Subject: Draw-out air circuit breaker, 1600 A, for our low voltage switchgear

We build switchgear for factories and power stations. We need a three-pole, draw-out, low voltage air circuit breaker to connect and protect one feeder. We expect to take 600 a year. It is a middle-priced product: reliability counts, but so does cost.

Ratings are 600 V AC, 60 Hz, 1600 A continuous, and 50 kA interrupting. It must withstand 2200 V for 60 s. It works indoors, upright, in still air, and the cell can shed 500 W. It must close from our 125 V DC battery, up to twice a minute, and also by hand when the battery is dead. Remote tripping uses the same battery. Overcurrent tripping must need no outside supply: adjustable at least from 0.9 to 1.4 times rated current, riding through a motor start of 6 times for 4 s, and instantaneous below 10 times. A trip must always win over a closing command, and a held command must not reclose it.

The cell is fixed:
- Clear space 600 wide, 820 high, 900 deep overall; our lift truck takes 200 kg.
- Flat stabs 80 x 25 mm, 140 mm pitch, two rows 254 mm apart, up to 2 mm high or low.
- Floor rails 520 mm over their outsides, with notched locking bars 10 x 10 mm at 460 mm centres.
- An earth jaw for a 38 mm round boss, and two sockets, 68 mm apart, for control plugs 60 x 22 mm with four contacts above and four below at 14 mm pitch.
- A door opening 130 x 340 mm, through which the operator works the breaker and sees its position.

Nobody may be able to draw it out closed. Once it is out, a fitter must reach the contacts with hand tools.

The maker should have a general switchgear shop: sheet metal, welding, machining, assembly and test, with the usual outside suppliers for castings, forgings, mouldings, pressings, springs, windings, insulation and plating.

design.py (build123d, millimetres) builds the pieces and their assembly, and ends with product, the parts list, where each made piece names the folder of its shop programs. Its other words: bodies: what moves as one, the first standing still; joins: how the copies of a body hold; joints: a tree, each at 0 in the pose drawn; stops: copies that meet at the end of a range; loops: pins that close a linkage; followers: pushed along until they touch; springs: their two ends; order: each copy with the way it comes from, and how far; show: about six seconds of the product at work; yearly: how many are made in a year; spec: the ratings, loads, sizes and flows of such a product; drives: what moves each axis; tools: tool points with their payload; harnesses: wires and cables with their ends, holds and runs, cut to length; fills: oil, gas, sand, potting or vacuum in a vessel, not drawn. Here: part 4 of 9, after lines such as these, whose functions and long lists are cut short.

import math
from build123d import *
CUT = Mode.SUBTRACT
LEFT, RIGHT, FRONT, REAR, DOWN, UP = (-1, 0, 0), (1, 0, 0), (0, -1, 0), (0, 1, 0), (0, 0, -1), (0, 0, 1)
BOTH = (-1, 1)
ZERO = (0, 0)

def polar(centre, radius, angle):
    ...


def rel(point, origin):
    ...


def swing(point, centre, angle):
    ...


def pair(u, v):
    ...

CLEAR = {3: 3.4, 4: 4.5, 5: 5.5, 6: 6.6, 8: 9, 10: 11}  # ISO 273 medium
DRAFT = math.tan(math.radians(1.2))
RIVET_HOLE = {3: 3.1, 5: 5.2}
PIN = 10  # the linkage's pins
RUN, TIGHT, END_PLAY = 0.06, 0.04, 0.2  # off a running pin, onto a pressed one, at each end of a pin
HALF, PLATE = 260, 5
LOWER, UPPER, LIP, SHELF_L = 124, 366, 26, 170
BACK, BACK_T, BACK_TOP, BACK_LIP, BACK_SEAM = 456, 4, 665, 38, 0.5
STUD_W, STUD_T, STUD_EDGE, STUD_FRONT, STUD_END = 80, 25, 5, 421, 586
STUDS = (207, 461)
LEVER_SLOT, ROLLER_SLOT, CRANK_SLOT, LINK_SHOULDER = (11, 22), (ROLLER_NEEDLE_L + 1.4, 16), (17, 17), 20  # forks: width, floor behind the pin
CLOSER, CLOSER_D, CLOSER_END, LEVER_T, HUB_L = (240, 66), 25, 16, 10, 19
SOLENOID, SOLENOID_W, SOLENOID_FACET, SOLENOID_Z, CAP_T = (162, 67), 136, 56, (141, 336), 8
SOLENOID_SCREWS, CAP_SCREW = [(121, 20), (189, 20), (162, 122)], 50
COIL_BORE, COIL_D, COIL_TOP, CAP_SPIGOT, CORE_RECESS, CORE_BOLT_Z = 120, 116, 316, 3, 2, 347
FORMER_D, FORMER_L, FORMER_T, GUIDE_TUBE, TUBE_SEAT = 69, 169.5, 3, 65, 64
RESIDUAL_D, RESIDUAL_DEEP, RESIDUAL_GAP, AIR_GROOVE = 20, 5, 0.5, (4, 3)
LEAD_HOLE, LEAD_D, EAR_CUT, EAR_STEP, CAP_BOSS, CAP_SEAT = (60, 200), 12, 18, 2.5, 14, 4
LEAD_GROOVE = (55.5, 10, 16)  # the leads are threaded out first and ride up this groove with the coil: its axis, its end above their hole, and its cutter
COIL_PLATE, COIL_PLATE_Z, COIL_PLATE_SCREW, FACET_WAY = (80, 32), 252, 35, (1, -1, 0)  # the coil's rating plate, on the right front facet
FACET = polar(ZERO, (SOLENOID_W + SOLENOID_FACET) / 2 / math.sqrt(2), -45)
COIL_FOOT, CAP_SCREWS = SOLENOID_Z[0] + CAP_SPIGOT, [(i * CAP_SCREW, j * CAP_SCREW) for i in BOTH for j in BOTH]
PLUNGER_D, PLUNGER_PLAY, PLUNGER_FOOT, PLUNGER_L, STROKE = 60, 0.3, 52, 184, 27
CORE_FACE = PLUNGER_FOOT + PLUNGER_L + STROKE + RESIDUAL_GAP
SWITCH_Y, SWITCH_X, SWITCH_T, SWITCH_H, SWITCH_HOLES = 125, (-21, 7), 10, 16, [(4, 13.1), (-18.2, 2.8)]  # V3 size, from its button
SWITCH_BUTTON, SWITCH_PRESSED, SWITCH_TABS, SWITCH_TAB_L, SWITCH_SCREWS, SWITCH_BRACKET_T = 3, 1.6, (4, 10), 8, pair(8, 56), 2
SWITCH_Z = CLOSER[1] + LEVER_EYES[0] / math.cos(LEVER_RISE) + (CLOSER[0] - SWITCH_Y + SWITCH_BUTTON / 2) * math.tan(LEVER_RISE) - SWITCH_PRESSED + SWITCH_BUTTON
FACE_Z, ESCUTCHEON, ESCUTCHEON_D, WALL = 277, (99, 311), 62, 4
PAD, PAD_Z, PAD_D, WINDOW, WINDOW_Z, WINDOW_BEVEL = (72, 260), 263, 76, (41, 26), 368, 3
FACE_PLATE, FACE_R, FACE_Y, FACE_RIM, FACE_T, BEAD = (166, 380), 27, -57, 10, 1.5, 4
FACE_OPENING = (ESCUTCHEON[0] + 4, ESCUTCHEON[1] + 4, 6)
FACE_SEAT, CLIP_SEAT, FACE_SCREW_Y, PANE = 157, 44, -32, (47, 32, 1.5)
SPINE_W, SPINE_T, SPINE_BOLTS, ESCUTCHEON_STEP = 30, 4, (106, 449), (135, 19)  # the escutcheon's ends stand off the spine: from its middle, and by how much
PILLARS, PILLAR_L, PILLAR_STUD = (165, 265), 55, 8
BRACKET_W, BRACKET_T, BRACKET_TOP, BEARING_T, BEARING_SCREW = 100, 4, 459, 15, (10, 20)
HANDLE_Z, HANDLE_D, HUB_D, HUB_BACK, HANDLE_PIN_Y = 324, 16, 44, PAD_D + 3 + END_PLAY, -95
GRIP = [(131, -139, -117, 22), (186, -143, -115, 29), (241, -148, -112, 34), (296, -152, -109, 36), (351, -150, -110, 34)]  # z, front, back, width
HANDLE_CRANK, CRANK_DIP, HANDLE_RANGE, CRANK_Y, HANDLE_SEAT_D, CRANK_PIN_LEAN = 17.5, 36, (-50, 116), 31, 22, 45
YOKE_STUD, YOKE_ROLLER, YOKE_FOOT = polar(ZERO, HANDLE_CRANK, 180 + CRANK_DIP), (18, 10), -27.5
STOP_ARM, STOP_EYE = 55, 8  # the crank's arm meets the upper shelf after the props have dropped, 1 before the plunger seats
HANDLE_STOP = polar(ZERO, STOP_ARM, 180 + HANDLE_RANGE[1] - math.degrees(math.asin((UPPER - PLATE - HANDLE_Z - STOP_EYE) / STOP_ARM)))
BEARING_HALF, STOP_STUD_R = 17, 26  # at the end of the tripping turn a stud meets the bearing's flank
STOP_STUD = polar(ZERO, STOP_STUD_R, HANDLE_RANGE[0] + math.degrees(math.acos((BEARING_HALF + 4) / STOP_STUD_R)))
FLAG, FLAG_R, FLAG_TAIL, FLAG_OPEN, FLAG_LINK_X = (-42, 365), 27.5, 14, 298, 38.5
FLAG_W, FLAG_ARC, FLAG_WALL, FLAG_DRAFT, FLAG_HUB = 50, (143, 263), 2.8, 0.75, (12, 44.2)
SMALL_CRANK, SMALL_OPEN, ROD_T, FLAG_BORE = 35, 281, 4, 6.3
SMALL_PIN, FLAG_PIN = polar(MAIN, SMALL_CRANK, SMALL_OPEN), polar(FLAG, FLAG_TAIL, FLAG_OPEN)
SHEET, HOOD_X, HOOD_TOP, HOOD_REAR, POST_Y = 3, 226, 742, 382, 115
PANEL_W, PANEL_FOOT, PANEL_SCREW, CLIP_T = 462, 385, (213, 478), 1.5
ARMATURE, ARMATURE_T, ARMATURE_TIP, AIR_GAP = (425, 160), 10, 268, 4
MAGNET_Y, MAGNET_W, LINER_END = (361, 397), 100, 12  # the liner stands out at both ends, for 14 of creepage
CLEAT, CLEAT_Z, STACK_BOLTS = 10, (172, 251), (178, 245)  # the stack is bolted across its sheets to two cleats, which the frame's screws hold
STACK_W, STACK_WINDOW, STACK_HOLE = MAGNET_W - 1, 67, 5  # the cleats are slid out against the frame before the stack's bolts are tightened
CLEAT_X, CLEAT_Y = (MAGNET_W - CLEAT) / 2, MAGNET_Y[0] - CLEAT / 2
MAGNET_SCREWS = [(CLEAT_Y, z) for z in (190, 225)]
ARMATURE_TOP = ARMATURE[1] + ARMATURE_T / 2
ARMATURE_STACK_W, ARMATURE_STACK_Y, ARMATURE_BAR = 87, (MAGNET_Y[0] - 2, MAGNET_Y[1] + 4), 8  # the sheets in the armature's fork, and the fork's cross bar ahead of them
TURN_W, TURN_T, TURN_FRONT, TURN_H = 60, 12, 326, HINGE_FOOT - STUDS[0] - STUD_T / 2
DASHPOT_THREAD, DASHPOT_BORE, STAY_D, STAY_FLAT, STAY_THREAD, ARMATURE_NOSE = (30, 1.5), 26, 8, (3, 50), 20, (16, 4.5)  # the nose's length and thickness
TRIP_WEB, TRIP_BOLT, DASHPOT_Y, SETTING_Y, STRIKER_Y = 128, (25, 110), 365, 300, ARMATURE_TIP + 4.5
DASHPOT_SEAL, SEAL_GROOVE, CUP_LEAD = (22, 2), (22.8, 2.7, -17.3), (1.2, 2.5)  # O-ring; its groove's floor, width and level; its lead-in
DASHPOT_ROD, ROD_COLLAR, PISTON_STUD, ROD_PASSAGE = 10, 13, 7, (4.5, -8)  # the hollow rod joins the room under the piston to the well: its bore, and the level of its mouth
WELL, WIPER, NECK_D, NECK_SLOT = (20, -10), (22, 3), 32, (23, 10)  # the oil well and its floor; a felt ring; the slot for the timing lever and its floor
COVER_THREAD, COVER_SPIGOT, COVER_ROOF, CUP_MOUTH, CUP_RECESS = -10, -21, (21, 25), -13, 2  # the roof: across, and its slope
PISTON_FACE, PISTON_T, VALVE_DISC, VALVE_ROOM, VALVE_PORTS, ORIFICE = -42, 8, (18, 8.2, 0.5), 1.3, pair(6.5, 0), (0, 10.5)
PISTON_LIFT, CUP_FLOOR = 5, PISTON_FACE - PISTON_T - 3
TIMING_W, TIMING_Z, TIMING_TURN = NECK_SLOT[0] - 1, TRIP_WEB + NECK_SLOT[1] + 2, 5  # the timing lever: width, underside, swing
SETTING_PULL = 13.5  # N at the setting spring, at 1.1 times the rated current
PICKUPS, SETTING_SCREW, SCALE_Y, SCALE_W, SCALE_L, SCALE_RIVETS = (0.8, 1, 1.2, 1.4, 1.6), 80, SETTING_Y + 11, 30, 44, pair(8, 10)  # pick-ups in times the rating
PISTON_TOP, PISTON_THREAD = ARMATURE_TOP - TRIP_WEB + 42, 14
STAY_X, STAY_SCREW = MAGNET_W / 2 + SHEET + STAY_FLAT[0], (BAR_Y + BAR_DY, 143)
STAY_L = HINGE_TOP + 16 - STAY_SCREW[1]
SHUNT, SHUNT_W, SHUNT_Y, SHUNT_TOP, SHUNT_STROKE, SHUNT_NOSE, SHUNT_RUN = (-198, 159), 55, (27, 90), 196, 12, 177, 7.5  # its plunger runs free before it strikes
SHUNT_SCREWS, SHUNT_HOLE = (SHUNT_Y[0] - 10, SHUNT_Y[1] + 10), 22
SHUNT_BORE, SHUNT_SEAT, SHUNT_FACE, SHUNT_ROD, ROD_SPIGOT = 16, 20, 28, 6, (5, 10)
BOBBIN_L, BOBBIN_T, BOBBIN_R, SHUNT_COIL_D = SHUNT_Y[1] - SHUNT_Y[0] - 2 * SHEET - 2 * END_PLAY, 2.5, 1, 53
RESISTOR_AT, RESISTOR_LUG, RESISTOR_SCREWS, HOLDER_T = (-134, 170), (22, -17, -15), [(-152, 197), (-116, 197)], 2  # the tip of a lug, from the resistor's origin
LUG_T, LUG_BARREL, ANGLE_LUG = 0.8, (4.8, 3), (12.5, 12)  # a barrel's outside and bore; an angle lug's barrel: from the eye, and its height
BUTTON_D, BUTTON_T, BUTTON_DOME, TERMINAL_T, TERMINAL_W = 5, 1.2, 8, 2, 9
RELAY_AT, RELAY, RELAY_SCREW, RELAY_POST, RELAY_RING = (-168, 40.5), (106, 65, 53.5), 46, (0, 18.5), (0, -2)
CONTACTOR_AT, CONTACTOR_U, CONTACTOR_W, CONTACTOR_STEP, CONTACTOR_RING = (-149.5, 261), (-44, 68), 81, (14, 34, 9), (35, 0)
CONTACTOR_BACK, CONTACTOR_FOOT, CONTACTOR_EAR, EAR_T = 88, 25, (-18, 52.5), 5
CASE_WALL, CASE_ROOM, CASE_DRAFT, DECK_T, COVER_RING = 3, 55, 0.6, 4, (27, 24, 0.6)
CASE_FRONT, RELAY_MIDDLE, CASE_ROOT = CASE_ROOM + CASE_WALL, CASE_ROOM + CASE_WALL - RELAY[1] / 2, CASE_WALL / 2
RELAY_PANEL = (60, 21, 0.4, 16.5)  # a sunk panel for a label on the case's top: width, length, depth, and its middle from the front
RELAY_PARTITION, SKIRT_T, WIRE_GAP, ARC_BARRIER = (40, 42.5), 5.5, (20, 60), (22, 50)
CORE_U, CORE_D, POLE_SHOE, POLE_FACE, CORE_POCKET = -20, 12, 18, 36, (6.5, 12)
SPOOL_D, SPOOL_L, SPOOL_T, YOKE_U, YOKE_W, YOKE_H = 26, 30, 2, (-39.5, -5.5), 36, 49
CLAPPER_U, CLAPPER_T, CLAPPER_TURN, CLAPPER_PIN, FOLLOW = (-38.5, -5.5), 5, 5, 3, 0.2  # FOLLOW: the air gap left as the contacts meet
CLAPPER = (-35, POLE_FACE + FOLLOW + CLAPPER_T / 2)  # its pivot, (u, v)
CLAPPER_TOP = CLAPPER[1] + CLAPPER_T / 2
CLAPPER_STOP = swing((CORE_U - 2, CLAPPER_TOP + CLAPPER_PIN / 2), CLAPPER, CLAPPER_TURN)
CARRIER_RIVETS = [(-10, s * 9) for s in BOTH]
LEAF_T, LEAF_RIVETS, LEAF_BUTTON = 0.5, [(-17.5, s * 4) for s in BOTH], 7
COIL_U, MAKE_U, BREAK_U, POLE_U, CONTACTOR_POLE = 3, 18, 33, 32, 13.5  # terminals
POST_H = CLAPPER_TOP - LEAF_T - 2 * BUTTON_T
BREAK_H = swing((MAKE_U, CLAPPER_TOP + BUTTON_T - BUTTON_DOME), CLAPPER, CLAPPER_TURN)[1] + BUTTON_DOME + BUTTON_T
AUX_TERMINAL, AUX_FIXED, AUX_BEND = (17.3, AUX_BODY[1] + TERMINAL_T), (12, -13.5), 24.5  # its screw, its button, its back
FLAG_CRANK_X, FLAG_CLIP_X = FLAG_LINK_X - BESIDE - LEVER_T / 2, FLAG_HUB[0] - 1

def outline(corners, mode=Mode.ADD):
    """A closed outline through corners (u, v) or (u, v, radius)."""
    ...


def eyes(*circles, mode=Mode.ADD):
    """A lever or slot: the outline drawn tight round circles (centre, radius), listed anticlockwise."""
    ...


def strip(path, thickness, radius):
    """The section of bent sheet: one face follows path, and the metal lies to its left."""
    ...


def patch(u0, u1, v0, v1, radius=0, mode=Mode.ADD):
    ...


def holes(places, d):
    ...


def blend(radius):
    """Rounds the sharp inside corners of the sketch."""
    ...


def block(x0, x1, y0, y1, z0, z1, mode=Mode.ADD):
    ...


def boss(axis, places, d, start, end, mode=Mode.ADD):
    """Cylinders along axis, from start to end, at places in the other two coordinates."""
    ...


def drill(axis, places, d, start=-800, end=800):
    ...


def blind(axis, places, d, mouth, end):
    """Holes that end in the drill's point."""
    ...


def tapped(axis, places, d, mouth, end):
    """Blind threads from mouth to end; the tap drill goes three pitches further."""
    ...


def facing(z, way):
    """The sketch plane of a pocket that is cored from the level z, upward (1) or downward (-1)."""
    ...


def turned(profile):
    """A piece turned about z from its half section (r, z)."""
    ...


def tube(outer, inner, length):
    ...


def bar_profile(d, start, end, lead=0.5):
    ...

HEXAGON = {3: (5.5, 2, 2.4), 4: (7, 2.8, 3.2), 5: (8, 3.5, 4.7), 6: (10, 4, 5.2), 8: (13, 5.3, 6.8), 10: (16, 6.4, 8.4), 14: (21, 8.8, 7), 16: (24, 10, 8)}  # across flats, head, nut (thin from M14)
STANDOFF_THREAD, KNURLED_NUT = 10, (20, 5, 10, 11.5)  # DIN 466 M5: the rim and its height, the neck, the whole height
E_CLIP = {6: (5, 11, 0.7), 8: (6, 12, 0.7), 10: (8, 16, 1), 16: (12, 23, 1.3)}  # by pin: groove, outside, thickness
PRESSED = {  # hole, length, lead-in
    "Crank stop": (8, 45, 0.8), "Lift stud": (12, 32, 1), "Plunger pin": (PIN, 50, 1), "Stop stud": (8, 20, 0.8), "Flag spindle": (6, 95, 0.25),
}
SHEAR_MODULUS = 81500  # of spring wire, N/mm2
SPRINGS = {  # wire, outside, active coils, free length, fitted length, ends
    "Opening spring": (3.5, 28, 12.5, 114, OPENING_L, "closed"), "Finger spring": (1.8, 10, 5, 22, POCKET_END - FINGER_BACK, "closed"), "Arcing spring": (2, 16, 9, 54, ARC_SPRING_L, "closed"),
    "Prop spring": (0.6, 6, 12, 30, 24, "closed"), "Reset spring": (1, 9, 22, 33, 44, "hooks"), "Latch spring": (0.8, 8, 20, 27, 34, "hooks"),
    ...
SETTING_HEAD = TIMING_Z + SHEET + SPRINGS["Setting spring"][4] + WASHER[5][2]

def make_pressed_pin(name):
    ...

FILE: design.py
def make_handle_crank():
    with BuildPart() as crank:
        with BuildSketch(Plane.XZ):
            eyes((ZERO, 14), (YOKE_STUD, 9), (HANDLE_STOP, STOP_EYE), (STOP_STUD, 8))
            holes([ZERO], HANDLE_D)
            holes([YOKE_STUD, STOP_STUD], 8)
        extrude(amount=-LEVER_T)
        with Locations(Rot(0, CRANK_PIN_LEAN, 0)):
            drill("x", [(LEVER_T / 2, 0)], 5)
    return crank.part


def make_handle_shaft():
    with BuildPart() as shaft:
        add(turned(bar_profile(HANDLE_D - RUN, -118, CRANK_Y + LEVER_T)), rotation=(-90, 0, 0))
        drill("x", [(HANDLE_PIN_Y, 0)], 5)
        with Locations(Rot(0, CRANK_PIN_LEAN, 0)):
            drill("x", [(CRANK_Y + LEVER_T / 2, 0)], 5)
    return shaft.part


def make_handle_bearing():
    top = UPPER - PLATE - HANDLE_Z
    with BuildPart() as bearing:
        with BuildSketch(Plane.XZ):
            outline([(-BEARING_HALF, top), (-BEARING_HALF, -BEARING_HALF, 16), (BEARING_HALF, -BEARING_HALF, 16), (BEARING_HALF, top)])
            holes([ZERO], HANDLE_SEAT_D)
        extrude(amount=BEARING_T / 2, both=True)
        tapped("z", pair(BEARING_SCREW[0], 0), 6, top, top - 13)
    return bearing.part


# ---------------------------------------------------------------- closing solenoid; origins on its axis
def cut_square(half, corner, radius):
    """A square with cut corners, turned so that its sides lie on the axes."""
    outline([(*swing(p, ZERO, 90 * k), radius) for k in range(4) for p in ((half, corner - half), (half, half - corner))])


def solenoid_body(stock=0):
    """The housing's outside, drafted from its parting on y = 0; stock is left on the mouth and the pad."""
    half, (low, top) = SOLENOID_W / 2, SOLENOID_Z
    roof, neck, fall = top - low, UPPER - PLATE - low, 100 * DRAFT
    (left, front), (right, _), (_, rear) = (rel(p, SOLENOID) for p in SOLENOID_SCREWS)
    with BuildPart() as crown:
        with BuildSketch(Plane.YZ):
            outline([*pair(100, -stock), (100, roof - fall), (0, roof), (-100, roof - fall)])
        extrude(amount=100, both=True)
        with BuildSketch(Plane.XY.offset(roof - 2)):  # ribbed pad behind the shelf's lip
            outline([(left - 13, 0, 60), (left - 11, front - 11, 10), (left + 11, front - 11, 10), (left + 13, -14, 8), (right - 13, -14, 8), (right - 11, front - 11, 10), (right + 11, front - 11, 10),
                     (right + 13, 0, 60), (right + 12.5, 14, 8), (13, 14, 8), (11, rear + 10, 10), (-11, rear + 10, 10), (-13, 14, 8), (left - 12.5, 14, 8)])
        pad = extrude(amount=neck - roof + 2 + stock)
        fillet(crown.edges(Select.NEW), 2.5)
    with BuildPart() as body:
        with BuildSketch(Plane.XY.offset(-stock)):
            cut_square(half, half - SOLENOID_FACET / 2, 3)
        extrude(amount=neck + stock)
        with BuildSketch(Plane.XY.offset(-stock)):  # ears for the cap's screws
            cut_square(half, EAR_CUT, 8)
            Rectangle(2 * SOLENOID_W, SOLENOID_W - 2 * EAR_STEP, mode=Mode.INTERSECT)
        ears = extrude(amount=58 + stock, mode=Mode.PRIVATE)
        add([ears & turned([(0, -stock), (100, -stock), (100, 16), (half - 2, 56), (0, 56)]), pad])
        with BuildSketch():  # the flanks are drafted
            outline([(half, 0), (half - fall, 100), (fall - half, 100), (-half, 0), (fall - half, -100), (half - fall, -100)])
        extrude(amount=2 * neck, both=True, mode=Mode.INTERSECT)
        add(crown.part, mode=Mode.INTERSECT)
    return body.part


def housing_bore():
    floor = COIL_TOP - SOLENOID_Z[0]
    return [(0, 0), (COIL_BORE / 2 + 1, 0), (COIL_BORE / 2, 1), (COIL_BORE / 2, floor), (PLUNGER_D / 2, floor), (PLUNGER_D / 2, floor + CORE_RECESS), (0, floor + CORE_RECESS)]


def make_solenoid_housing():
    half, low = SOLENOID_W / 2, SOLENOID_Z[0]
    neck = UPPER - PLATE - low
    with BuildPart() as housing:
        add(solenoid_body())
        add(turned(housing_bore()), mode=CUT)
        drill("z", [ZERO], CLEAR[10])
        drill("z", [ZERO], 18, CORE_BOLT_Z - low, neck)
        drill("x", [rel(LEAD_HOLE, (SOLENOID[1], low))], LEAD_D, 0, half)
        drill("z", [(LEAD_GROOVE[0], LEAD_HOLE[0] - SOLENOID[1])], LEAD_GROOVE[2], 0, LEAD_HOLE[1] + LEAD_GROOVE[1] - low)
        with Locations(*[on(*FACET, COIL_PLATE_Z + s * COIL_PLATE_SCREW - low, FACET_WAY) for s in BOTH]):
            Cylinder(1.5, 24, mode=CUT)
        tapped("z", [rel(p, SOLENOID) for p in SOLENOID_SCREWS], 10, neck, neck - 21)
        tapped("z", CAP_SCREWS, 8, 0, 17)
    return housing.part


def make_solenoid_cap():
    with BuildPart() as cap:
        with BuildSketch():
            cut_square(SOLENOID_W / 2, EAR_CUT, 8)
        extrude(amount=-CAP_T)
        chamfer(cap.edges().group_by(Axis.Z)[-1], 1)
        boss("z", [ZERO], COIL_BORE - 0.1, 0, CAP_SPIGOT)  # centres it in the housing
        boss("z", [ZERO], 100, -CAP_BOSS, -CAP_T)  # carries the flux into the plunger
        drill("z", [ZERO], TUBE_SEAT)
        drill("z", CAP_SCREWS, CLEAR[8])
        drill("z", CAP_SCREWS, 15, -CAP_T, -CAP_SEAT)
        drill("z", SWITCH_SCREWS, 4)
    return cap.part


def make_switch_bracket():
    """It hangs under the cap, and its slots set the cutoff switch to the lever."""
    top, back, y = SOLENOID_Z[0] - CAP_T - SWITCH_Z, SWITCH_T / 2 + SWITCH_BRACKET_T, SOLENOID[1] - SWITCH_Y
    with BuildPart() as bracket:
        with BuildSketch(Plane.YZ.offset(SWITCH_X[0] - 4)):
            strip([(back, -4), (back, top), (-7.5, top)], SWITCH_BRACKET_T, SWITCH_BRACKET_T)
        extrude(amount=39)
        with BuildSketch(Plane.XZ):
            with Locations(*SWITCH_HOLES):
                SlotCenterToCenter(2, CLEAR[3], rotation=90)
            patch(-LEVER_T, 2 * LEVER_T, -10, 5, 2)  # clears the lever
        extrude(amount=back, dir=REAR, mode=CUT)
        drill("z", [(u, v + y) for u, v in SWITCH_SCREWS], CLEAR[4])
    return bracket.part


def make_solenoid_core():
    """Origin on its pole face.."""
    length = COIL_TOP + CORE_RECESS - CORE_FACE
    with BuildPart() as core:
        add(turned(bar_profile(PLUNGER_D - 0.2, 0, length, 1)))
        drill("z", [ZERO], RESIDUAL_D, 0, RESIDUAL_DEEP)
        tapped("z", [ZERO], 10, length, length - 18)
    return core.part


def make_residual_button():
    """It takes the plunger's blow and keeps it from sticking to the core.."""
    return turned(bar_profile(RESIDUAL_D + 1.25 * TIGHT, -RESIDUAL_GAP, RESIDUAL_DEEP))


def make_solenoid_tube():
    """Origin on its shoulder, which sits on the cap.."""
    r, seat, bore, low, top = GUIDE_TUBE / 2, (TUBE_SEAT + 2 * TIGHT) / 2, PLUNGER_D / 2, -CAP_SPIGOT - CAP_BOSS, COIL_TOP - COIL_FOOT - 1
    return turned([(bore, low), (seat - 0.5, low), (seat, low + 1.5), (seat, 0), (r, 0), (r, top), (bore, top)])


def make_coil_tube():
    return tube(FORMER_D, GUIDE_TUBE + 0.4, FORMER_L)


def make_coil_flange():
    return tube(COIL_D + 2, FORMER_D + 0.1, FORMER_T)


def make_coil_pad():
    return tube(100, 80, 3)  # the cap squeezes it to 2.5


def make_closing_coil():
    return tube(COIL_D, FORMER_D, FORMER_L - 2 * FORMER_T)  # 5.6 ohms; a pulse warms it by 0.3 K


def make_plunger():
    pin, (slot, floor), (groove, deep) = CLOSER[1] - PLUNGER_FOOT, LEVER_SLOT, AIR_GROOVE
    with BuildPart() as plunger:
        add(turned(bar_profile(PLUNGER_D - PLUNGER_PLAY, 0, PLUNGER_L, 1.5)))
        block(-slot / 2, slot / 2, -PLUNGER_D, PLUNGER_D, 0, pin + floor, CUT)
        block(-groove / 2, groove / 2, PLUNGER_D / 2 - deep, PLUNGER_D, 0, PLUNGER_L, CUT)  # lets the air out of the gap
        drill("x", [(0, pin)], PIN)
    return plunger.part


# ---------------------------------------------------------------- overcurrent trips
def make_trip_frame():
    """Non-magnetic; origin on the back panel, level with the web's underside."""
    half = MAGNET_W / 2 + SHEET
    origin, (front, rear) = (BACK, TRIP_WEB), (y + s - BACK for s, y in zip(BOTH, MAGNET_Y))
    with BuildPart() as frame:
        with BuildSketch(Plane.XZ):
            strip([(-half, 110), (-half, 0), (half, 0), (half, 110)], SHEET, SHEET)
        extrude(amount=130)
        with BuildSketch(Plane.YZ):
            outline([(-120, 0), (-16, 0), (-16, 44, 5), (rear, 44, 5), (rear, 108, 5), (front - CLEAT - 2, 108, 5), (-120, 44)])
            holes([rel(p, origin) for p in MAGNET_SCREWS], CLEAR[5])
            holes([rel(ARMATURE, origin)], 6)
        extrude(amount=half, both=True, mode=Mode.INTERSECT)
        with BuildSketch(Plane.YZ):
            strip([(0, -30), (0, SHEET), (SETTING_Y - 12 - BACK, SHEET)], SHEET, SHEET)
        extrude(amount=40, both=True)
        drill("y", pair(TRIP_BOLT[0], TRIP_BOLT[1] - TRIP_WEB), CLEAR[8])
        drill("z", [(0, DASHPOT_Y - BACK)], 30.5)
        drill("z", [(0, SETTING_Y - BACK)], 5)
        drill("z", [(x, SCALE_Y + y - BACK) for x, y in SCALE_RIVETS], RIVET_HOLE[3])
        drill("x", [rel(STAY_SCREW, origin)], CLEAR[4], 0, half)
    return frame.part


def make_trip_stay():
    """Ties a trip frame to the bar above it; origin on its screw."""
    with BuildPart() as stay:
        add(turned(bar_profile(STAY_D, -8, STAY_L, 0.8)))
        for s in BOTH:
            block(s * STAY_FLAT[0], s * STAY_D, -STAY_D, STAY_D, -8, STAY_FLAT[1], CUT)
        drill("x", [ZERO], CLEAR[4])
    return stay.part


def make_trip_magnet():
    """Laminated along y; origin in the middle of the series turn's lower leg."""
    z = STUDS[0] + STUD_T / 2 + TURN_T / 2
    foot, outer, inner = ARMATURE_TOP + AIR_GAP - z, STACK_W / 2, STACK_WINDOW / 2
    with BuildPart() as magnet:
        with BuildSketch(Plane.XZ):
            outline([(-outer, foot), (-inner, foot), (-inner, 10), (inner, 10), (inner, foot), (outer, foot), (outer, 27, 6), (-outer, 27, 6)])
        extrude(amount=(MAGNET_Y[1] - MAGNET_Y[0]) / 2, both=True)
        drill("y", [p for level in STACK_BOLTS for p in pair(CLEAT_X, level - z)], STACK_HOLE)
    return magnet.part


def make_magnet_cleat():
    low, top = CLEAT_Z
    with BuildPart() as cleat:
        block(-CLEAT / 2, CLEAT / 2, -CLEAT / 2, CLEAT / 2, 0, top - low)
        drill("y", [(0, z - low) for z in STACK_BOLTS], 4)
        drill("x", [(0, z - low) for _, z in MAGNET_SCREWS], 5)
    return cleat.part


def make_magnet_liner():
    half = (MAGNET_Y[1] - MAGNET_Y[0]) / 2 + LINER_END
    with BuildPart() as liner:
        with BuildSketch(Plane.XZ):
            RectangleRounded(STACK_WINDOW - 0.1, 19.9, 2)
        extrude(amount=half, both=True, taper=1)
        with BuildSketch(Plane.XZ):
            RectangleRounded(TURN_W + 1, TURN_T + 1, 1)
        extrude(amount=half + 1, both=True, taper=-1, mode=CUT)
    return liner.part


def make_armature():
    """A fork round the stack that carries the flux."""
    tip, (front, rear), half = ARMATURE_TIP - ARMATURE[0], (y - ARMATURE[0] for y in ARMATURE_STACK_Y), MAGNET_W / 2 - 0.3
    bar, seat, shoulder = front - ARMATURE_BAR, ARMATURE_STACK_W / 2 + 0.1, rear + 1
    side = [(6, tip), (11, SETTING_Y - 8 - ARMATURE[0], 20), (12, bar, 5), (half, bar, 2), (half, 8, 2), (half - 14, 8, 2), (half - 14, shoulder, 2), (seat, shoulder, 1), (seat, front)]
    with BuildPart() as armature:
        with BuildSketch():
            outline([*side, *((-x, *rest) for x, *rest in side[::-1])])
            holes([(0, SETTING_Y - ARMATURE[0])], 13)  # the setting spring passes
            holes([(0, STRIKER_Y - ARMATURE[0])], 4)
        extrude(amount=ARMATURE_T / 2, both=True)
        block(-12, 12, tip, tip + ARMATURE_NOSE[0], ARMATURE_NOSE[1] - ARMATURE_T / 2, ARMATURE_T, CUT)
        drill("x", [ZERO], 6)
    return armature.part


def armature_stack_blank():
    with BuildPart() as stack:
        block(-ARMATURE_STACK_W / 2, ARMATURE_STACK_W / 2, *(y - ARMATURE[0] for y in ARMATURE_STACK_Y), -ARMATURE_T / 2, ARMATURE_T / 2)
    return stack.part


def make_armature_stack():
    """Laminated along y, like the magnet; origin on the armature's pin."""
    with BuildPart() as stack:
        add(armature_stack_blank())
        drill("z", [(0, DASHPOT_Y - ARMATURE[0])], 9.5)  # the dashpot's rod passes
    return stack.part


def make_timing_lever():
    """It puts the setting spring on the dashpot's rod, so the armature feels that spring in an overload, but not in a short circuit. Origin on the armature's pin."""
    low, half, (spring, rod) = TIMING_Z - ARMATURE[1], TIMING_W / 2 + 2 * SHEET + 2, (y - ARMATURE[0] for y in (SETTING_Y, DASHPOT_Y))
    with BuildPart() as lever:
        with BuildSketch(Plane.XZ):
            strip([(-half, 9), (-half, low), (half, low), (half, 9)], SHEET, SHEET)
        extrude(amount=9, both=True)
        with BuildSketch(Plane.XY.offset(low)):
            outline([(-TIMING_W / 2, spring - 8, 3), (TIMING_W / 2, spring - 8, 3), *pair(-TIMING_W / 2, 0)])
            for y, width in ((spring, CLEAR[5]), (rod, 8.3)):
                with Locations((0, y + 0.5)):
                    SlotCenterToCenter(3, width, rotation=90, mode=CUT)
        extrude(amount=SHEET)
        drill("x", [ZERO], 6)
    return lever.part


def scale_ticks():
    """The level of the knob's rim, below the web, for each pick-up: the pull grows with the square of the current."""
    wire, outside, coils, *_ = SPRINGS["Setting spring"]
    rate = SHEAR_MODULUS * wire**4 / (8 * (outside - wire) ** 3 * coils)
    rim = SETTING_HEAD - SETTING_SCREW + KNURLED_NUT[1] - TRIP_WEB
    return [rim - SETTING_PULL * (pickup**2 - 1) / rate for pickup in PICKUPS]


def scale_blank():
    with BuildPart() as plate:
        with BuildSketch(Plane.YZ):
            strip([(SCALE_RIVETS[0][1] + 6, 0), (0, 0), (0, -SCALE_L)], CLIP_T, CLIP_T)
        extrude(amount=SCALE_W / 2, both=True)
        drill("z", SCALE_RIVETS, RIVET_HOLE[3])
    return plate.part


def make_setting_scale():
    with BuildPart() as plate:
        add(scale_blank())
        with Locations(*[(0, 0, z) for z in scale_ticks()]):
            Box(SCALE_W - 4, 0.6, 0.3, mode=CUT)
    return plate.part


def roof_level(r):
    return COVER_SPIGOT + (COVER_ROOF[0] / 2 - r) * math.tan(math.radians(COVER_ROOF[1]))


def cover_blank():
    r, spigot, top = DASHPOT_THREAD[0] / 2, DASHPOT_BORE / 2 - 0.05, ARMATURE[1] - ARMATURE_T / 2 - TRIP_WEB
    (floor, width, z), guide, ledge = SEAL_GROOVE, DASHPOT_ROD / 2, NECK_SLOT[1] - WIPER[1]
    groove = [(spigot, z - width / 2), (floor / 2, z - width / 2), (floor / 2, z + width / 2), (spigot, z + width / 2)]
    well = [(WIPER[0] / 2, top), (WIPER[0] / 2, ledge), (WELL[0] / 2, ledge), (WELL[0] / 2, WELL[1]), (guide, WELL[1])]
    return turned([(guide, roof_level(guide)), (COVER_ROOF[0] / 2, COVER_SPIGOT), (spigot - 0.5, COVER_SPIGOT), (spigot, COVER_SPIGOT + 0.5), *groove, (spigot, COVER_THREAD),
                   (r - 1, COVER_THREAD), (r, COVER_THREAD + 1), (r, SHEET), (20, SHEET), (20, NECK_SLOT[1] - 1), (NECK_D / 2, NECK_SLOT[1] - 1), (NECK_D / 2, top), *well])


def make_dashpot_cover():
    """The armature rests on its neck. Its open well is filled half way, over the rod's guide, and takes what the cup displaces;
    the roof leads air up to that guide, so a few strokes bleed the dashpot."""
    slot, floor = NECK_SLOT
    with BuildPart() as cover:
        add(cover_blank())
        block(-slot / 2, slot / 2, -NECK_D, NECK_D, floor, floor + NECK_D, CUT)
    return cover.part


def make_dashpot_cup():
    mouth, bore, floor, (flare, lead) = DASHPOT_THREAD[0] / 2, DASHPOT_BORE / 2, CUP_FLOOR, CUP_LEAD
    return turned([(0, floor - 4), (18, floor - 4), (19, floor - 3), (19, 0), (mouth + 0.25, 0), (mouth + 0.25, -CUP_RECESS), (mouth, -CUP_RECESS),
                   (mouth, CUP_MOUTH), (bore + flare, CUP_MOUTH), (bore, CUP_MOUTH - lead), (bore, floor), (0, floor)])


def dashpot_rod_blank():
    stud, r, collar, shoulder, low = (PISTON_STUD - RUN) / 2, (DASHPOT_ROD - RUN) / 2, ROD_COLLAR / 2, ARMATURE_TOP - TRIP_WEB, PISTON_FACE - PISTON_T
    guard, stop, step = PISTON_FACE + VALVE_ROOM, roof_level(collar) - PISTON_LIFT, TIMING_Z - TRIP_WEB
    return turned([(0, low), (stud - 0.5, low), (stud, low + 0.5), (stud, PISTON_FACE), (4, PISTON_FACE), (4, guard), (collar, guard), (collar, stop), (r, stop), (r, step), (4, step),
                   (4, shoulder - 1), (3.6, shoulder), (3, shoulder), (3, PISTON_TOP - 0.6), (2.4, PISTON_TOP), (0, PISTON_TOP)])


def make_dashpot_rod():
    """It runs in oil with no seal. Its collar keeps the valve disc and ends the stroke; its step carries the timing lever."""
    bore, mouth = ROD_PASSAGE
    with BuildPart() as rod:
        add(dashpot_rod_blank())
        blind("z", [ZERO], bore, PISTON_FACE - PISTON_T, mouth + 2)
        drill("x", [(0, mouth)], 3)
    return rod.part


def make_dashpot_piston():
    """The orifice sets the delay, 6 s at 6 times the rated current; the ports, under their disc, let its spring push it back."""
    with BuildPart() as piston:
        add(tube(DASHPOT_BORE - 0.08, PISTON_STUD, PISTON_T))
        drill("z", VALVE_PORTS, 3)
        blind("z", [ORIFICE], 2.5, 0, PISTON_T / 2)
        drill("z", [ORIFICE], 1)
    return piston.part


def make_dashpot_wiper():
    return tube(WIPER[0], DASHPOT_ROD + 0.2, WIPER[1])  # it keeps dust out of the well and lets it breathe


def make_valve_disc():
    return tube(*VALVE_DISC)


# ---------------------------------------------------------------- shunt trip; origins on its axis, in its front face
def make_shunt_frame():
    depth, low, top = SHUNT_Y[1] - SHUNT_Y[0], LOWER + SHEET - SHUNT[1], SHUNT_TOP - SHUNT[1]
    with BuildPart() as frame:
        with BuildSketch(Plane.YZ):
            strip([(depth + 17, low), (depth, low), (depth, top), (0, top), (0, low), (-17, low)], SHEET, SHEET)
        extrude(amount=SHUNT_W / 2, both=True)
        drill("y", [ZERO], SHUNT_SEAT)
        drill("y", [(s * SHUNT_HOLE, -s * SHUNT_HOLE) for s in BOTH], 4, 0, SHEET)
        drill("z", [(0, y - SHUNT_Y[0]) for y in SHUNT_SCREWS], CLEAR[5])
    return frame.part


def make_shunt_guide():
    depth, r, bore = SHUNT_Y[1] - SHUNT_Y[0], (SHUNT_SEAT + TIGHT) / 2, SHUNT_BORE / 2
    return turned([(4, -1.5), (14, -1.5, 1), (14, 0), (r, 0), (r, depth - 0.5), (r - 0.5, depth), (bore, depth), (bore, SHEET), (4, SHEET)])


def make_shunt_core():
    depth, r, face = SHUNT_Y[1] - SHUNT_Y[0], (SHUNT_BORE + TIGHT) / 2, SHUNT_FACE + SHUNT_STROKE
    seat = SHUNT_FACE + SPRINGS["Shunt spring"][4]
    return turned([(4.75, face), (r - 0.5, face), (r, face + 0.5), (r, depth), (12, depth), (12, depth + 3), (SHUNT_ROD / 2, depth + 3), (SHUNT_ROD / 2, seat), (4.75, seat)])


def make_shunt_plunger():
    r, (spigot, deep) = SHUNT_BORE / 2 - 0.1, ROD_SPIGOT
    with BuildPart() as plunger:
        add(turned([(0, -4), (3.9, -4, 2), (3.9, SHEET), (r - 0.5, SHEET), (r, SHEET + 0.5), (r, SHUNT_FACE - 0.5), (r - 0.5, SHUNT_FACE), (0, SHUNT_FACE)]))
        blind("z", [ZERO], spigot, SHUNT_FACE, SHUNT_FACE - deep - 2)
    return plunger.part


def make_shunt_rod():
    """Non-magnetic, so that no flux passes the gap by it.."""
    r, spigot, low, nose = (SHUNT_ROD - 0.1) / 2, (ROD_SPIGOT[0] + 0.025) / 2, SHUNT_FACE - ROD_SPIGOT[1], SHUNT_NOSE - SHUNT_Y[0] + 3
    return turned([(0, low), (spigot - 0.4, low), (spigot, low + 1), (spigot, SHUNT_FACE), (r, SHUNT_FACE), (r, nose, 2.7), (0, nose)])


def bobbin(core, coil, length, wall):
    """Origin in its middle; the bore is drafted both ways from a drilled land, and the cheeks toward their rims."""
    bore, rim, end = core / 2 + 0.1, coil / 2 + 1, length / 2
    root, lean = end - wall + 0.3, 1.5 * DRAFT * (rim - bore)
    half = [(bore, wall), (bore + DRAFT * end, end), (rim, end - lean), (rim, root + lean), (core / 2 + wall, root, BOBBIN_R)]
    return turned([*half, *((r, -z, *radius) for r, z, *radius in half[::-1])])


def winding(core, coil, length, wall):
    """It fills a bobbin of these sizes; origin on its lower face."""
    r, top = core / 2 + wall, length - 2 * wall
    return turned([(r, 0, BOBBIN_R), (coil / 2, 0), (coil / 2, top), (r, top, BOBBIN_R)])


def make_shunt_bobbin():
    return bobbin(SHUNT_SEAT, SHUNT_COIL_D, BOBBIN_L, BOBBIN_T)


def make_shunt_coil():
    return winding(SHUNT_SEAT, SHUNT_COIL_D, BOBBIN_L, BOBBIN_T)  # 70 ohms; the diode under its tape is left out


# ---------------------------------------------------------------- escutcheon, handle and flag
def drafted(size, radius, z, back, front, draft, edge):
    """A rounded, drafted block that stands out toward -y, its front edge rounded."""
    with BuildPart() as body:
        with BuildSketch(Plane.XZ.offset(back)):
            with Locations((0, z)):
                RectangleRounded(*size, radius)
        extrude(amount=front - back, taper=draft)
        fillet(body.edges().group_by(Axis.Y)[0], edge)
    return body.part


def less(size, margin):
    return size[0] - 2 * margin, size[1] - 2 * margin

def escutcheon_hollow(stock=0):
    height = PAD_D - WALL - PILLAR_L - SPINE_T + stock
    with BuildPart() as hollow:
        add(drafted(less(ESCUTCHEON, WALL), 5, 0, 0, ESCUTCHEON_D - WALL, 1.2, 2))
        add(drafted(less(PAD, WALL), 5, PAD_Z - FACE_Z, ESCUTCHEON_D - WALL, PAD_D - WALL, 5, 2))
        boss("x", [rel(FLAG, (0, FACE_Z))], 2 * FLAG_R + 2, -FLAG_CRANK_X - 1.5, FLAG_CRANK_X + 1.5)  # room for the flag
        with Locations(Plane((0, WALL - PAD_D, HANDLE_Z - FACE_Z), z_dir=REAR)):  # boss for the handle's bush
            add(turned([(0, -1), (20, -1), (20, 0), (16, 0, 3), (15, 10), (0, 10)]), mode=CUT)
        with Locations(*[Plane((0, WALL - PAD_D, z - FACE_Z), z_dir=REAR) for z in PILLARS]):  # bosses for the pillars
            add(turned([(0, -1), (14, -1), (14, 0), (9, 0, 3), (8, height), (0, height)]), mode=CUT)
    return hollow.part


def escutcheon_shape():
    """Origin in the middle of its back."""
    with BuildPart() as case:
        add(drafted(ESCUTCHEON, 8, 0, 0, ESCUTCHEON_D, 1.2, 3))
        add(drafted(PAD, 9, PAD_Z - FACE_Z, ESCUTCHEON_D, PAD_D, 5, 3))
        fillet(case.faces().filter_by(Axis.Y).sort_by(Axis.Y)[1].inner_wires()[0].edges(), 2.5)
        for s in BOTH:  # seats for the face plate's clips
            with BuildSketch(facing(s * (ESCUTCHEON[1] / 2 - 2), s)):
                patch(-23, 23, -CLIP_SEAT - 8, 20, 9)
            seat = extrude(amount=6, taper=48, mode=Mode.PRIVATE)
            add(seat & drafted(less(ESCUTCHEON, -3.8), 8, 0, 0, ESCUTCHEON_D, 1.2, 3))
        for depth, margin in ((PAD_D, -WINDOW_BEVEL), (PAD_D - WALL - 1, 0)):
            with BuildSketch(Plane.XZ.offset(depth)):
                with Locations((0, WINDOW_Z - FACE_Z)):
                    RectangleRounded(*less(WINDOW, margin), 1.5)
        loft(mode=CUT)
    return case.part


def make_escutcheon():
    with BuildPart() as case:
        add(escutcheon_shape())
        add(escutcheon_hollow(), mode=CUT)
        for s in BOTH:
            block(-ESCUTCHEON[0], ESCUTCHEON[0], -ESCUTCHEON_D, 0, s * FACE_SEAT, s * (FACE_SEAT + 5), CUT)
            block(-ESCUTCHEON[0], ESCUTCHEON[0], -ESCUTCHEON_STEP[1], 0, s * ESCUTCHEON_STEP[0], s * FACE_SEAT, CUT)
        drill("y", [(0, HANDLE_Z - FACE_Z)], HANDLE_SEAT_D)
        drill("x", [rel(FLAG, (0, FACE_Z))], 6)
        tapped("y", [(0, z - FACE_Z) for z in PILLARS], 6, -SPINE_T - PILLAR_L, -SPINE_T - PILLAR_L - PILLAR_STUD - 1.5)
        drill("z", [(0, FACE_SCREW_Y)], 5)
    return case.part


def make_window_pane():
    with BuildPart() as pane:
        with BuildSketch(Plane.XZ):
            RectangleRounded(*PANE[:2], 3)
        extrude(amount=-PANE[2])
    return pane.part


def make_escutcheon_spine():
    """A flat bar from the bracket down to the lower shelf."""
    with BuildPart() as spine:
        with BuildSketch(Plane.XZ):
            patch(-SPINE_W / 2, SPINE_W / 2, SPINE_BOLTS[0] - 9, SPINE_BOLTS[1] + 9, 6)
            holes([(0, z) for z in SPINE_BOLTS + PILLARS], CLEAR[6])
            holes([(0, HANDLE_Z)], HANDLE_D + 2)
        extrude(amount=SPINE_T)
    return spine.part


def make_escutcheon_bracket():
    top = BRACKET_TOP - UPPER
    with BuildPart() as bracket:
        with BuildSketch(Plane.YZ):
            strip([(0, top), (0, 0), (36, 0)], BRACKET_T, BRACKET_T)
        extrude(amount=BRACKET_W / 2, both=True)
        chamfer(bracket.edges().filter_by(Axis.Y).group_by(Axis.Z)[-1], 6)
        drill("y", [(0, SPINE_BOLTS[1] - UPPER)], CLEAR[6])
        drill("z", pair(*BEARING_SCREW), CLEAR[6])
    return bracket.part


def face_form(inside):
    """What the face plate's outer or inner skin encloses."""
    t = FACE_T * inside
    with BuildPart() as form:
        add(drafted(less(FACE_PLATE, t), FACE_R - t, 0, -FACE_RIM, -t, 0, 5 - t))
        add(drafted(less(ESCUTCHEON, t / 2 - 10), 12 - t / 2, 0, -t, BEAD - t, 35, 3 - t))
        fillet(form.faces().filter_by(Axis.Y).sort_by(Axis.Y)[1].inner_wires()[0].edges(), 3 + t)
    return form.part


def make_face_plate():
    """A pressed frame with a turned-back rim and a bead round its opening; origin in the middle of its face."""
    with BuildPart() as plate:
        add(face_form(False))
        add(face_form(True), mode=CUT)
        with BuildSketch(Plane.XZ):
            RectangleRounded(*FACE_OPENING)
        extrude(amount=BEAD, both=True, mode=CUT)
    return plate.part


def make_face_clip():
    """Its slot sets the face plate to the cell's door."""
    screw = FACE_SCREW_Y - FACE_Y - FACE_T
    with BuildPart() as clip:
        with BuildSketch(Plane.YZ):
            strip([(0, 24), (0, 0), (screw + 11, 0)], CLIP_T, CLIP_T)
        extrude(amount=13, both=True)
        with BuildSketch():
            eyes(((0, screw - 4), CLEAR[5] / 2), ((0, screw + 4), CLEAR[5] / 2))
        extrude(amount=CLIP_T, mode=CUT)
    return clip.part


def handle_casting():
    """Origin on its axis, in the escutcheon's back plane."""
    with BuildPart() as handle:
        for z, front, rear, width in GRIP:
            with BuildSketch(Plane.XY.offset(z - HANDLE_Z)):
                with Locations((0, (front + rear) / 2)):
                    RectangleRounded(width, rear - front, 0.45 * min(width, rear - front))
        loft()
        fillet(handle.faces().sort_by(Axis.Z)[0].edges(), 7)
        fillet(handle.faces().sort_by(Axis.Z)[-1].edges(), 13)
        add(turned([(0, HUB_BACK), (HUB_D / 2, HUB_BACK), (HUB_D / 2, 140, 15), (0, 140)]), rotation=(90, 0, 0))
        fillet(handle.edges(Select.NEW), 3)
        with BuildSketch(Plane.YZ):  # pointer
            outline([(-146, 15), (-105, 15), (-114, 41, 5), (-130, 40, 10)])
        extrude(amount=2.5, both=True)
        fillet(handle.edges(Select.NEW), 2)
    return handle.part


def make_handle():
    with BuildPart() as handle:
        add(handle_casting())
        blind("y", [ZERO], HANDLE_D, 0, -120)
        drill("x", [(HANDLE_PIN_Y, 0)], 5)
    return handle.part


def make_flag_spindle():
    (_, length, _), (groove, outside, clip) = PRESSED["Flag spindle"], E_CLIP[6]
    with BuildPart() as spindle:
        add(make_pressed_pin("Flag spindle"))
        with Locations((0, 0, length / 2 + FLAG_CLIP_X)):
            add(tube(outside, groove, clip + 0.05), mode=CUT)
    return spindle.part


def make_flag():
    """The upper half of its drum fills the window while the breaker is open, the lower half, printed red, while it is closed. It is drafted both ways from the crank's inner face."""
    pin, parting, hub, root = rel(FLAG_PIN, FLAG), Plane.YZ.offset(FLAG_CRANK_X), FLAG_BORE / 2 + FLAG_WALL - 0.4, 0.7
    collar = hub + root + 0.3
    with BuildPart() as flag:
        with BuildSketch(parting):
            Circle(FLAG_R)
            outline([ZERO, *(polar(ZERO, 3 * FLAG_R, angle) for angle in FLAG_ARC)], Mode.INTERSECT)
            Circle(collar)
            blend(2)
        extrude(amount=-FLAG_W, taper=FLAG_DRAFT)
        with BuildSketch(parting.offset(-FLAG_WALL)):
            Circle(FLAG_R - FLAG_WALL)
        extrude(amount=-FLAG_W, taper=-FLAG_DRAFT, mode=CUT)
        fillet(flag.edges().filter_by(GeomType.CIRCLE).group_by(Axis.X)[1].sort_by(SortBy.RADIUS)[-1], 1.2)
        with BuildSketch(parting):  # the crank
            eyes((ZERO, FLAG_WALL / 2), (pin, FLAG_WALL / 2))
            Circle(collar)
            with Locations(pin):
                Circle(hub)
            blend(1)
        extrude(amount=LEVER_T, taper=2 * FLAG_DRAFT)
        for end in FLAG_HUB:
            with BuildSketch(parting):
                Circle(hub)
            extrude(amount=end - FLAG_CRANK_X, taper=2 * FLAG_DRAFT)
            fillet(flag.edges(Select.NEW).filter_by(GeomType.CIRCLE), root)
        drill("x", [ZERO, pin], FLAG_BORE)
    return flag.part


def make_flag_link():
    return kneed_link((-16, SMALL_PIN[1]), FLAG_PIN)  # it dips under the shelf's lip


# ---------------------------------------------------------------- relays and contactor; x, y, z are the base's u, w, v
def across(u, *ws):
    return [(u, s * w) for w in ws for s in BOTH]


DECK_SCREWS = {5: (CORE_U, 0), 3: (CLAPPER[0] + 2, 0)}  # into the core and the yoke
RELAY_TERMINALS = [p for u in (COIL_U, MAKE_U, BREAK_U) for p in across(u, LEAF_BUTTON)]
CONTACTOR_TERMINALS = across(COIL_U, CONTACTOR_POLE) + across(POLE_U, CONTACTOR_POLE - LEAF_BUTTON, CONTACTOR_POLE + LEAF_BUTTON)


def deck_holes(post, terminals):
    drill("z", [post, *terminals], CLEAR[4])
    for d, place in DECK_SCREWS.items():
        drill("z", [place], CLEAR[d])


def cover_face(post, ring):
    with Locations((*ring, CASE_FRONT)):
        add(tube(*COVER_RING))
    drill("z", [post], CLEAR[4], CASE_ROOM - 1, CASE_FRONT)


def relay_hollow():
    """The magnet's chamber between the two screws' wells."""
    (width, depth, height), (inner, outer) = RELAY, RELAY_PARTITION
    u, w = width / 2 - CASE_WALL, height / 2 - CASE_WALL
    with BuildPart() as hollow:
        with BuildSketch(Plane.XY.offset(CASE_FRONT - depth)):
            patch(-u, u, -w, w)
        extrude(amount=depth - CASE_WALL, taper=CASE_DRAFT)
        with BuildSketch():
            for s in BOTH:
                patch(s * inner, s * outer, -height, height)
        extrude(amount=CASE_FRONT, taper=-CASE_DRAFT, mode=CUT)
        fillet(hollow.edges().filter_by_position(Axis.Z, CASE_ROOT, CASE_FRONT), CASE_ROOT)
    return hollow.part


def make_relay_case():
    width, depth, height = RELAY
    back, front = width / 2, width / 2 - depth * math.tan(math.radians(CASE_DRAFT))
    with BuildPart() as case:
        with BuildSketch(Plane.XZ):
            outline([*pair(back, CASE_FRONT - depth), *pair(-front, CASE_FRONT)])
        extrude(amount=height / 2, both=True)
        fillet(case.edges().filter_by_position(Axis.Z, 0, depth), 1.5)
        add(relay_hollow(), mode=CUT)
        cover_face(RELAY_POST, RELAY_RING)
        with BuildSketch(Plane((0, height / 2, CASE_FRONT - RELAY_PANEL[3]), x_dir=RIGHT, z_dir=FRONT)):
            RectangleRounded(*RELAY_PANEL[:2], 2)
        extrude(amount=RELAY_PANEL[2], taper=10, mode=CUT)
        drill("y", pair(RELAY_SCREW, RELAY_MIDDLE), CLEAR[5])
    return case.part


def make_relay_base():
    width, _, height = RELAY
    with BuildPart() as base:
        with BuildSketch():
            RectangleRounded(*less((width, height), CASE_WALL + 0.3), 2)
        extrude(amount=-DECK_T)
        deck_holes(RELAY_POST, RELAY_TERMINALS)
    return base.part


def contactor_block(inset, start, end, edge=0):
    """The contactor's outline, drawn in by inset and drafted from start to end."""
    (low, top), (foot, head, step), half = CONTACTOR_U, CONTACTOR_STEP, CONTACTOR_W / 2 - inset
    corners = [(low + inset, -half), (top - inset, -half), (top - inset, half - step), (head, half - step), (foot, half), (low + inset, half)]
    with BuildPart() as body:
        with BuildSketch(Plane.XY.offset(start)):
            outline([(*corner, 3.5) for corner in corners])
        extrude(amount=end - start, taper=CASE_DRAFT)
        if edge:
            fillet(body.edges().group_by(Axis.Z)[-1], edge)
    return body.part


def make_contactor_cover():
    with BuildPart() as cover:
        add(contactor_block(0, -CASE_WALL, CASE_FRONT, 1.5))
        add(contactor_block(CASE_WALL, -CASE_WALL, CASE_ROOM, 1), mode=CUT)
        cover_face(ZERO, CONTACTOR_RING)
    return cover.part


def contactor_back():
    """The room for the terminals, and the gap by which the wires leave on both sides."""
    with BuildPart() as room:
        add(contactor_block(SKIRT_T, -CONTACTOR_FOOT, -DECK_T, 0.8))
        with BuildSketch(Plane.XY.offset(-CONTACTOR_FOOT)):
            patch(*WIRE_GAP, -0.6 * CONTACTOR_W, 0.6 * CONTACTOR_W)
        extrude(amount=CONTACTOR_FOOT - CASE_WALL - DECK_T, taper=3)
    return room.part


def make_contactor_base():
    ears = across(*CONTACTOR_EAR)
    with BuildPart() as base:
        add([contactor_block(0, -CONTACTOR_FOOT, -CASE_WALL), contactor_block(CASE_WALL + END_PLAY, -CASE_WALL, 0)])
        with BuildSketch(Plane.XY.offset(-CONTACTOR_FOOT)):
            eyes(*((p, 8) for p in ears))
        extrude(amount=EAR_T, taper=2)
        with BuildSketch():  # keeps the two poles' arcs apart
            patch(*ARC_BARRIER, -1.6, 1.6, 1)
        extrude(amount=CASE_ROOM - 3, taper=CASE_DRAFT)
        add(contactor_back(), mode=CUT)
        drill("z", ears, CLEAR[5])
        deck_holes(ZERO, CONTACTOR_TERMINALS)
    return base.part


def make_relay_yoke():
    half = YOKE_W / 2
    with BuildPart() as yoke:
        with BuildSketch(Plane.YZ.offset(YOKE_U[0])):
            strip([(-half, YOKE_H), (-half, 0), (half, 0), (half, YOKE_H)], SHEET, SHEET)
        extrude(amount=YOKE_U[1] - YOKE_U[0])
        drill("y", [CLAPPER, CLAPPER_STOP], CLAPPER_PIN)
        drill("z", [DECK_SCREWS[5]], CLEAR[5])
        drill("z", [DECK_SCREWS[3]], 3)
    return yoke.part


def make_relay_core():
    """Origin on the yoke."""
    r, shoe, top, (pocket, deep) = CORE_D / 2, POLE_SHOE / 2, POLE_FACE - SHEET, CORE_POCKET
    with BuildPart() as core:
        add(turned([(0, 0), (r - 0.5, 0), (r, 0.5), (r, top - 2), (shoe, top - 2), (shoe, top), (0, top)]))
        drill("z", [ZERO], pocket, top, top - deep)
        tapped("z", [ZERO], 5, 0, 11)
    return core.part


def make_relay_bobbin():
    return bobbin(CORE_D, SPOOL_D, SPOOL_L, SPOOL_T)


def make_relay_coil():
    return winding(CORE_D, SPOOL_D, SPOOL_L, SPOOL_T)  # 2060 ohms


def make_cutoff_coil():
    return make_relay_coil()  # the same room, filled with finer wire


def make_clapper():
    with BuildPart() as clapper:
        block(*CLAPPER_U, SHEET + 0.3 - YOKE_W / 2, YOKE_W / 2 - SHEET - 0.3, CLAPPER_TOP - CLAPPER_T, CLAPPER_TOP)
        drill("y", [CLAPPER], CLAPPER_PIN + 0.1)
        drill("z", CARRIER_RIVETS, RIVET_HOLE[3])
    return clapper.part


def carrier(leaves):
    """The insulating plate on a clapper; leaves: where the middle of each leaf's head lies."""
    rivets = [(u + du, w + dw) for u, w in leaves for du, dw in LEAF_RIVETS]
    (root, near), (end, far) = CARRIER_RIVETS[-1], rivets[-1]
    side = [(root - 5, near + 5, 2), *[(YOKE_U[1] + 2, near + 5, 4), (end - 5, far + 5, 2)] * (far > near), (end + 5, max(near, far) + 5, 2)]
    with BuildPart() as plate:
        with BuildSketch(Plane.XY.offset(CLAPPER_TOP)):
            outline([*side, *((u, -w, radius) for u, w, radius in side[::-1])])
            holes(CARRIER_RIVETS + rivets, RIVET_HOLE[3])
        extrude(amount=SHEET)
    return plate.part


def make_relay_carrier():
    return carrier([(MAKE_U, 0)])


def make_contactor_carrier():
    with BuildPart() as plate:
        add(carrier(across(POLE_U, CONTACTOR_POLE)))
        drill("z", [ZERO], 12)  # the cover's post passes
    return plate.part


def make_contact_leaf():
    """Its head bridges two fixed contacts, and its neck gives them their pressure. Origin under the head."""
    root, head = LEAF_RIVETS[0][0], LEAF_BUTTON + 3.5
    side = [(root - 5, 9, 1), (root + 5, 9, 1), (root + 8, 4, 2), (-3.5, 4, 1.5), (-3.5, head, 2), (3.5, head, 2)]
    with BuildPart() as leaf:
        with BuildSketch():
            outline([*side, *((u, -w, radius) for u, w, radius in side[::-1])])
            holes(LEAF_RIVETS, RIVET_HOLE[3])
        extrude(amount=LEAF_T)
    return leaf.part


def make_contact_button():
    r = BUTTON_D / 2
    with BuildPart() as button:
        with BuildSketch(Plane.XZ):
            with BuildLine():
                side = Polyline((0, BUTTON_T), ZERO, (r, 0), (r, BUTTON_T - BUTTON_DOME + math.sqrt(BUTTON_DOME**2 - r**2)))
                RadiusArc(side @ 0, side @ 1, BUTTON_DOME)
            make_face()
        revolve(axis=Axis.Z)
    return button.part


def make_contact_post():
    with BuildPart() as post:
        with BuildSketch():
            RegularPolygon(HEXAGON[4][0] / 2, 6, major_radius=False)
        extrude(amount=POST_H)
        tapped("z", [ZERO], 4, 0, STANDOFF_THREAD)
    return post.part


def make_break_contact():
    """Origin under its screw."""
    back = -4.5 - 2 * TERMINAL_T
    with BuildPart() as strap:
        with BuildSketch(Plane.XZ):
            strip([(MAKE_U - BREAK_U - 4, BREAK_H), (back, BREAK_H), (back, 0), (5, 0)], TERMINAL_T, TERMINAL_T)
        extrude(amount=TERMINAL_W / 2, both=True)
        drill("z", [ZERO], CLEAR[4])
    return strap.part


def terminal_link(pitch):
    """A flat jumper between two terminal pillars."""
    with BuildPart() as link:
        with BuildSketch():
            eyes((ZERO, 4), ((pitch, 0), 4))
            holes([ZERO, (pitch, 0)], CLEAR[4])
        extrude(amount=LUG_T)
    return link.part


def make_relay_link():
    return terminal_link(MAKE_U - COIL_U)


def make_contactor_link():
    return terminal_link(math.dist(CONTACTOR_TERMINALS[0], CONTACTOR_TERMINALS[2]))


def make_resistor():
    """Wire-wound, in its holder; origin on the bracket, behind its axis."""
    lug, axis, tip = RESISTOR_LUG
    with BuildPart() as resistor:
        boss("x", [(axis, 0)], 18, -30, 30)
        boss("z", pair(lug, axis), 5, tip, 0)
        for s in BOTH:
            block(s * 30, s * 32, -28, 0, -12, 18)
        block(-32, 32, -28, 0, 16, 18)
        block(-32, 32, -HOLDER_T, 0, 16, 35)
        drill("y", [rel(p, RESISTOR_AT) for p in RESISTOR_SCREWS], CLEAR[5])
    return resistor.part


# ---------------------------------------------------------------- auxiliary switch; origins on its spindle
def terminal_section(side, play=0):
    """A fixed contact wraps round the moulding, from its button up to its screw."""
    (screw, top), (button, low), back = AUX_TERMINAL, AUX_FIXED, AUX_BEND + 2 * play
    path = [(button - 3, low - 2 * play), (back, low - 2 * play), (back, top + 3 * play), (screw - 4.3, top + 3 * play)]
    strip([(side * y, z) for y, z in path[::side]], TERMINAL_T + 3 * play, TERMINAL_T)
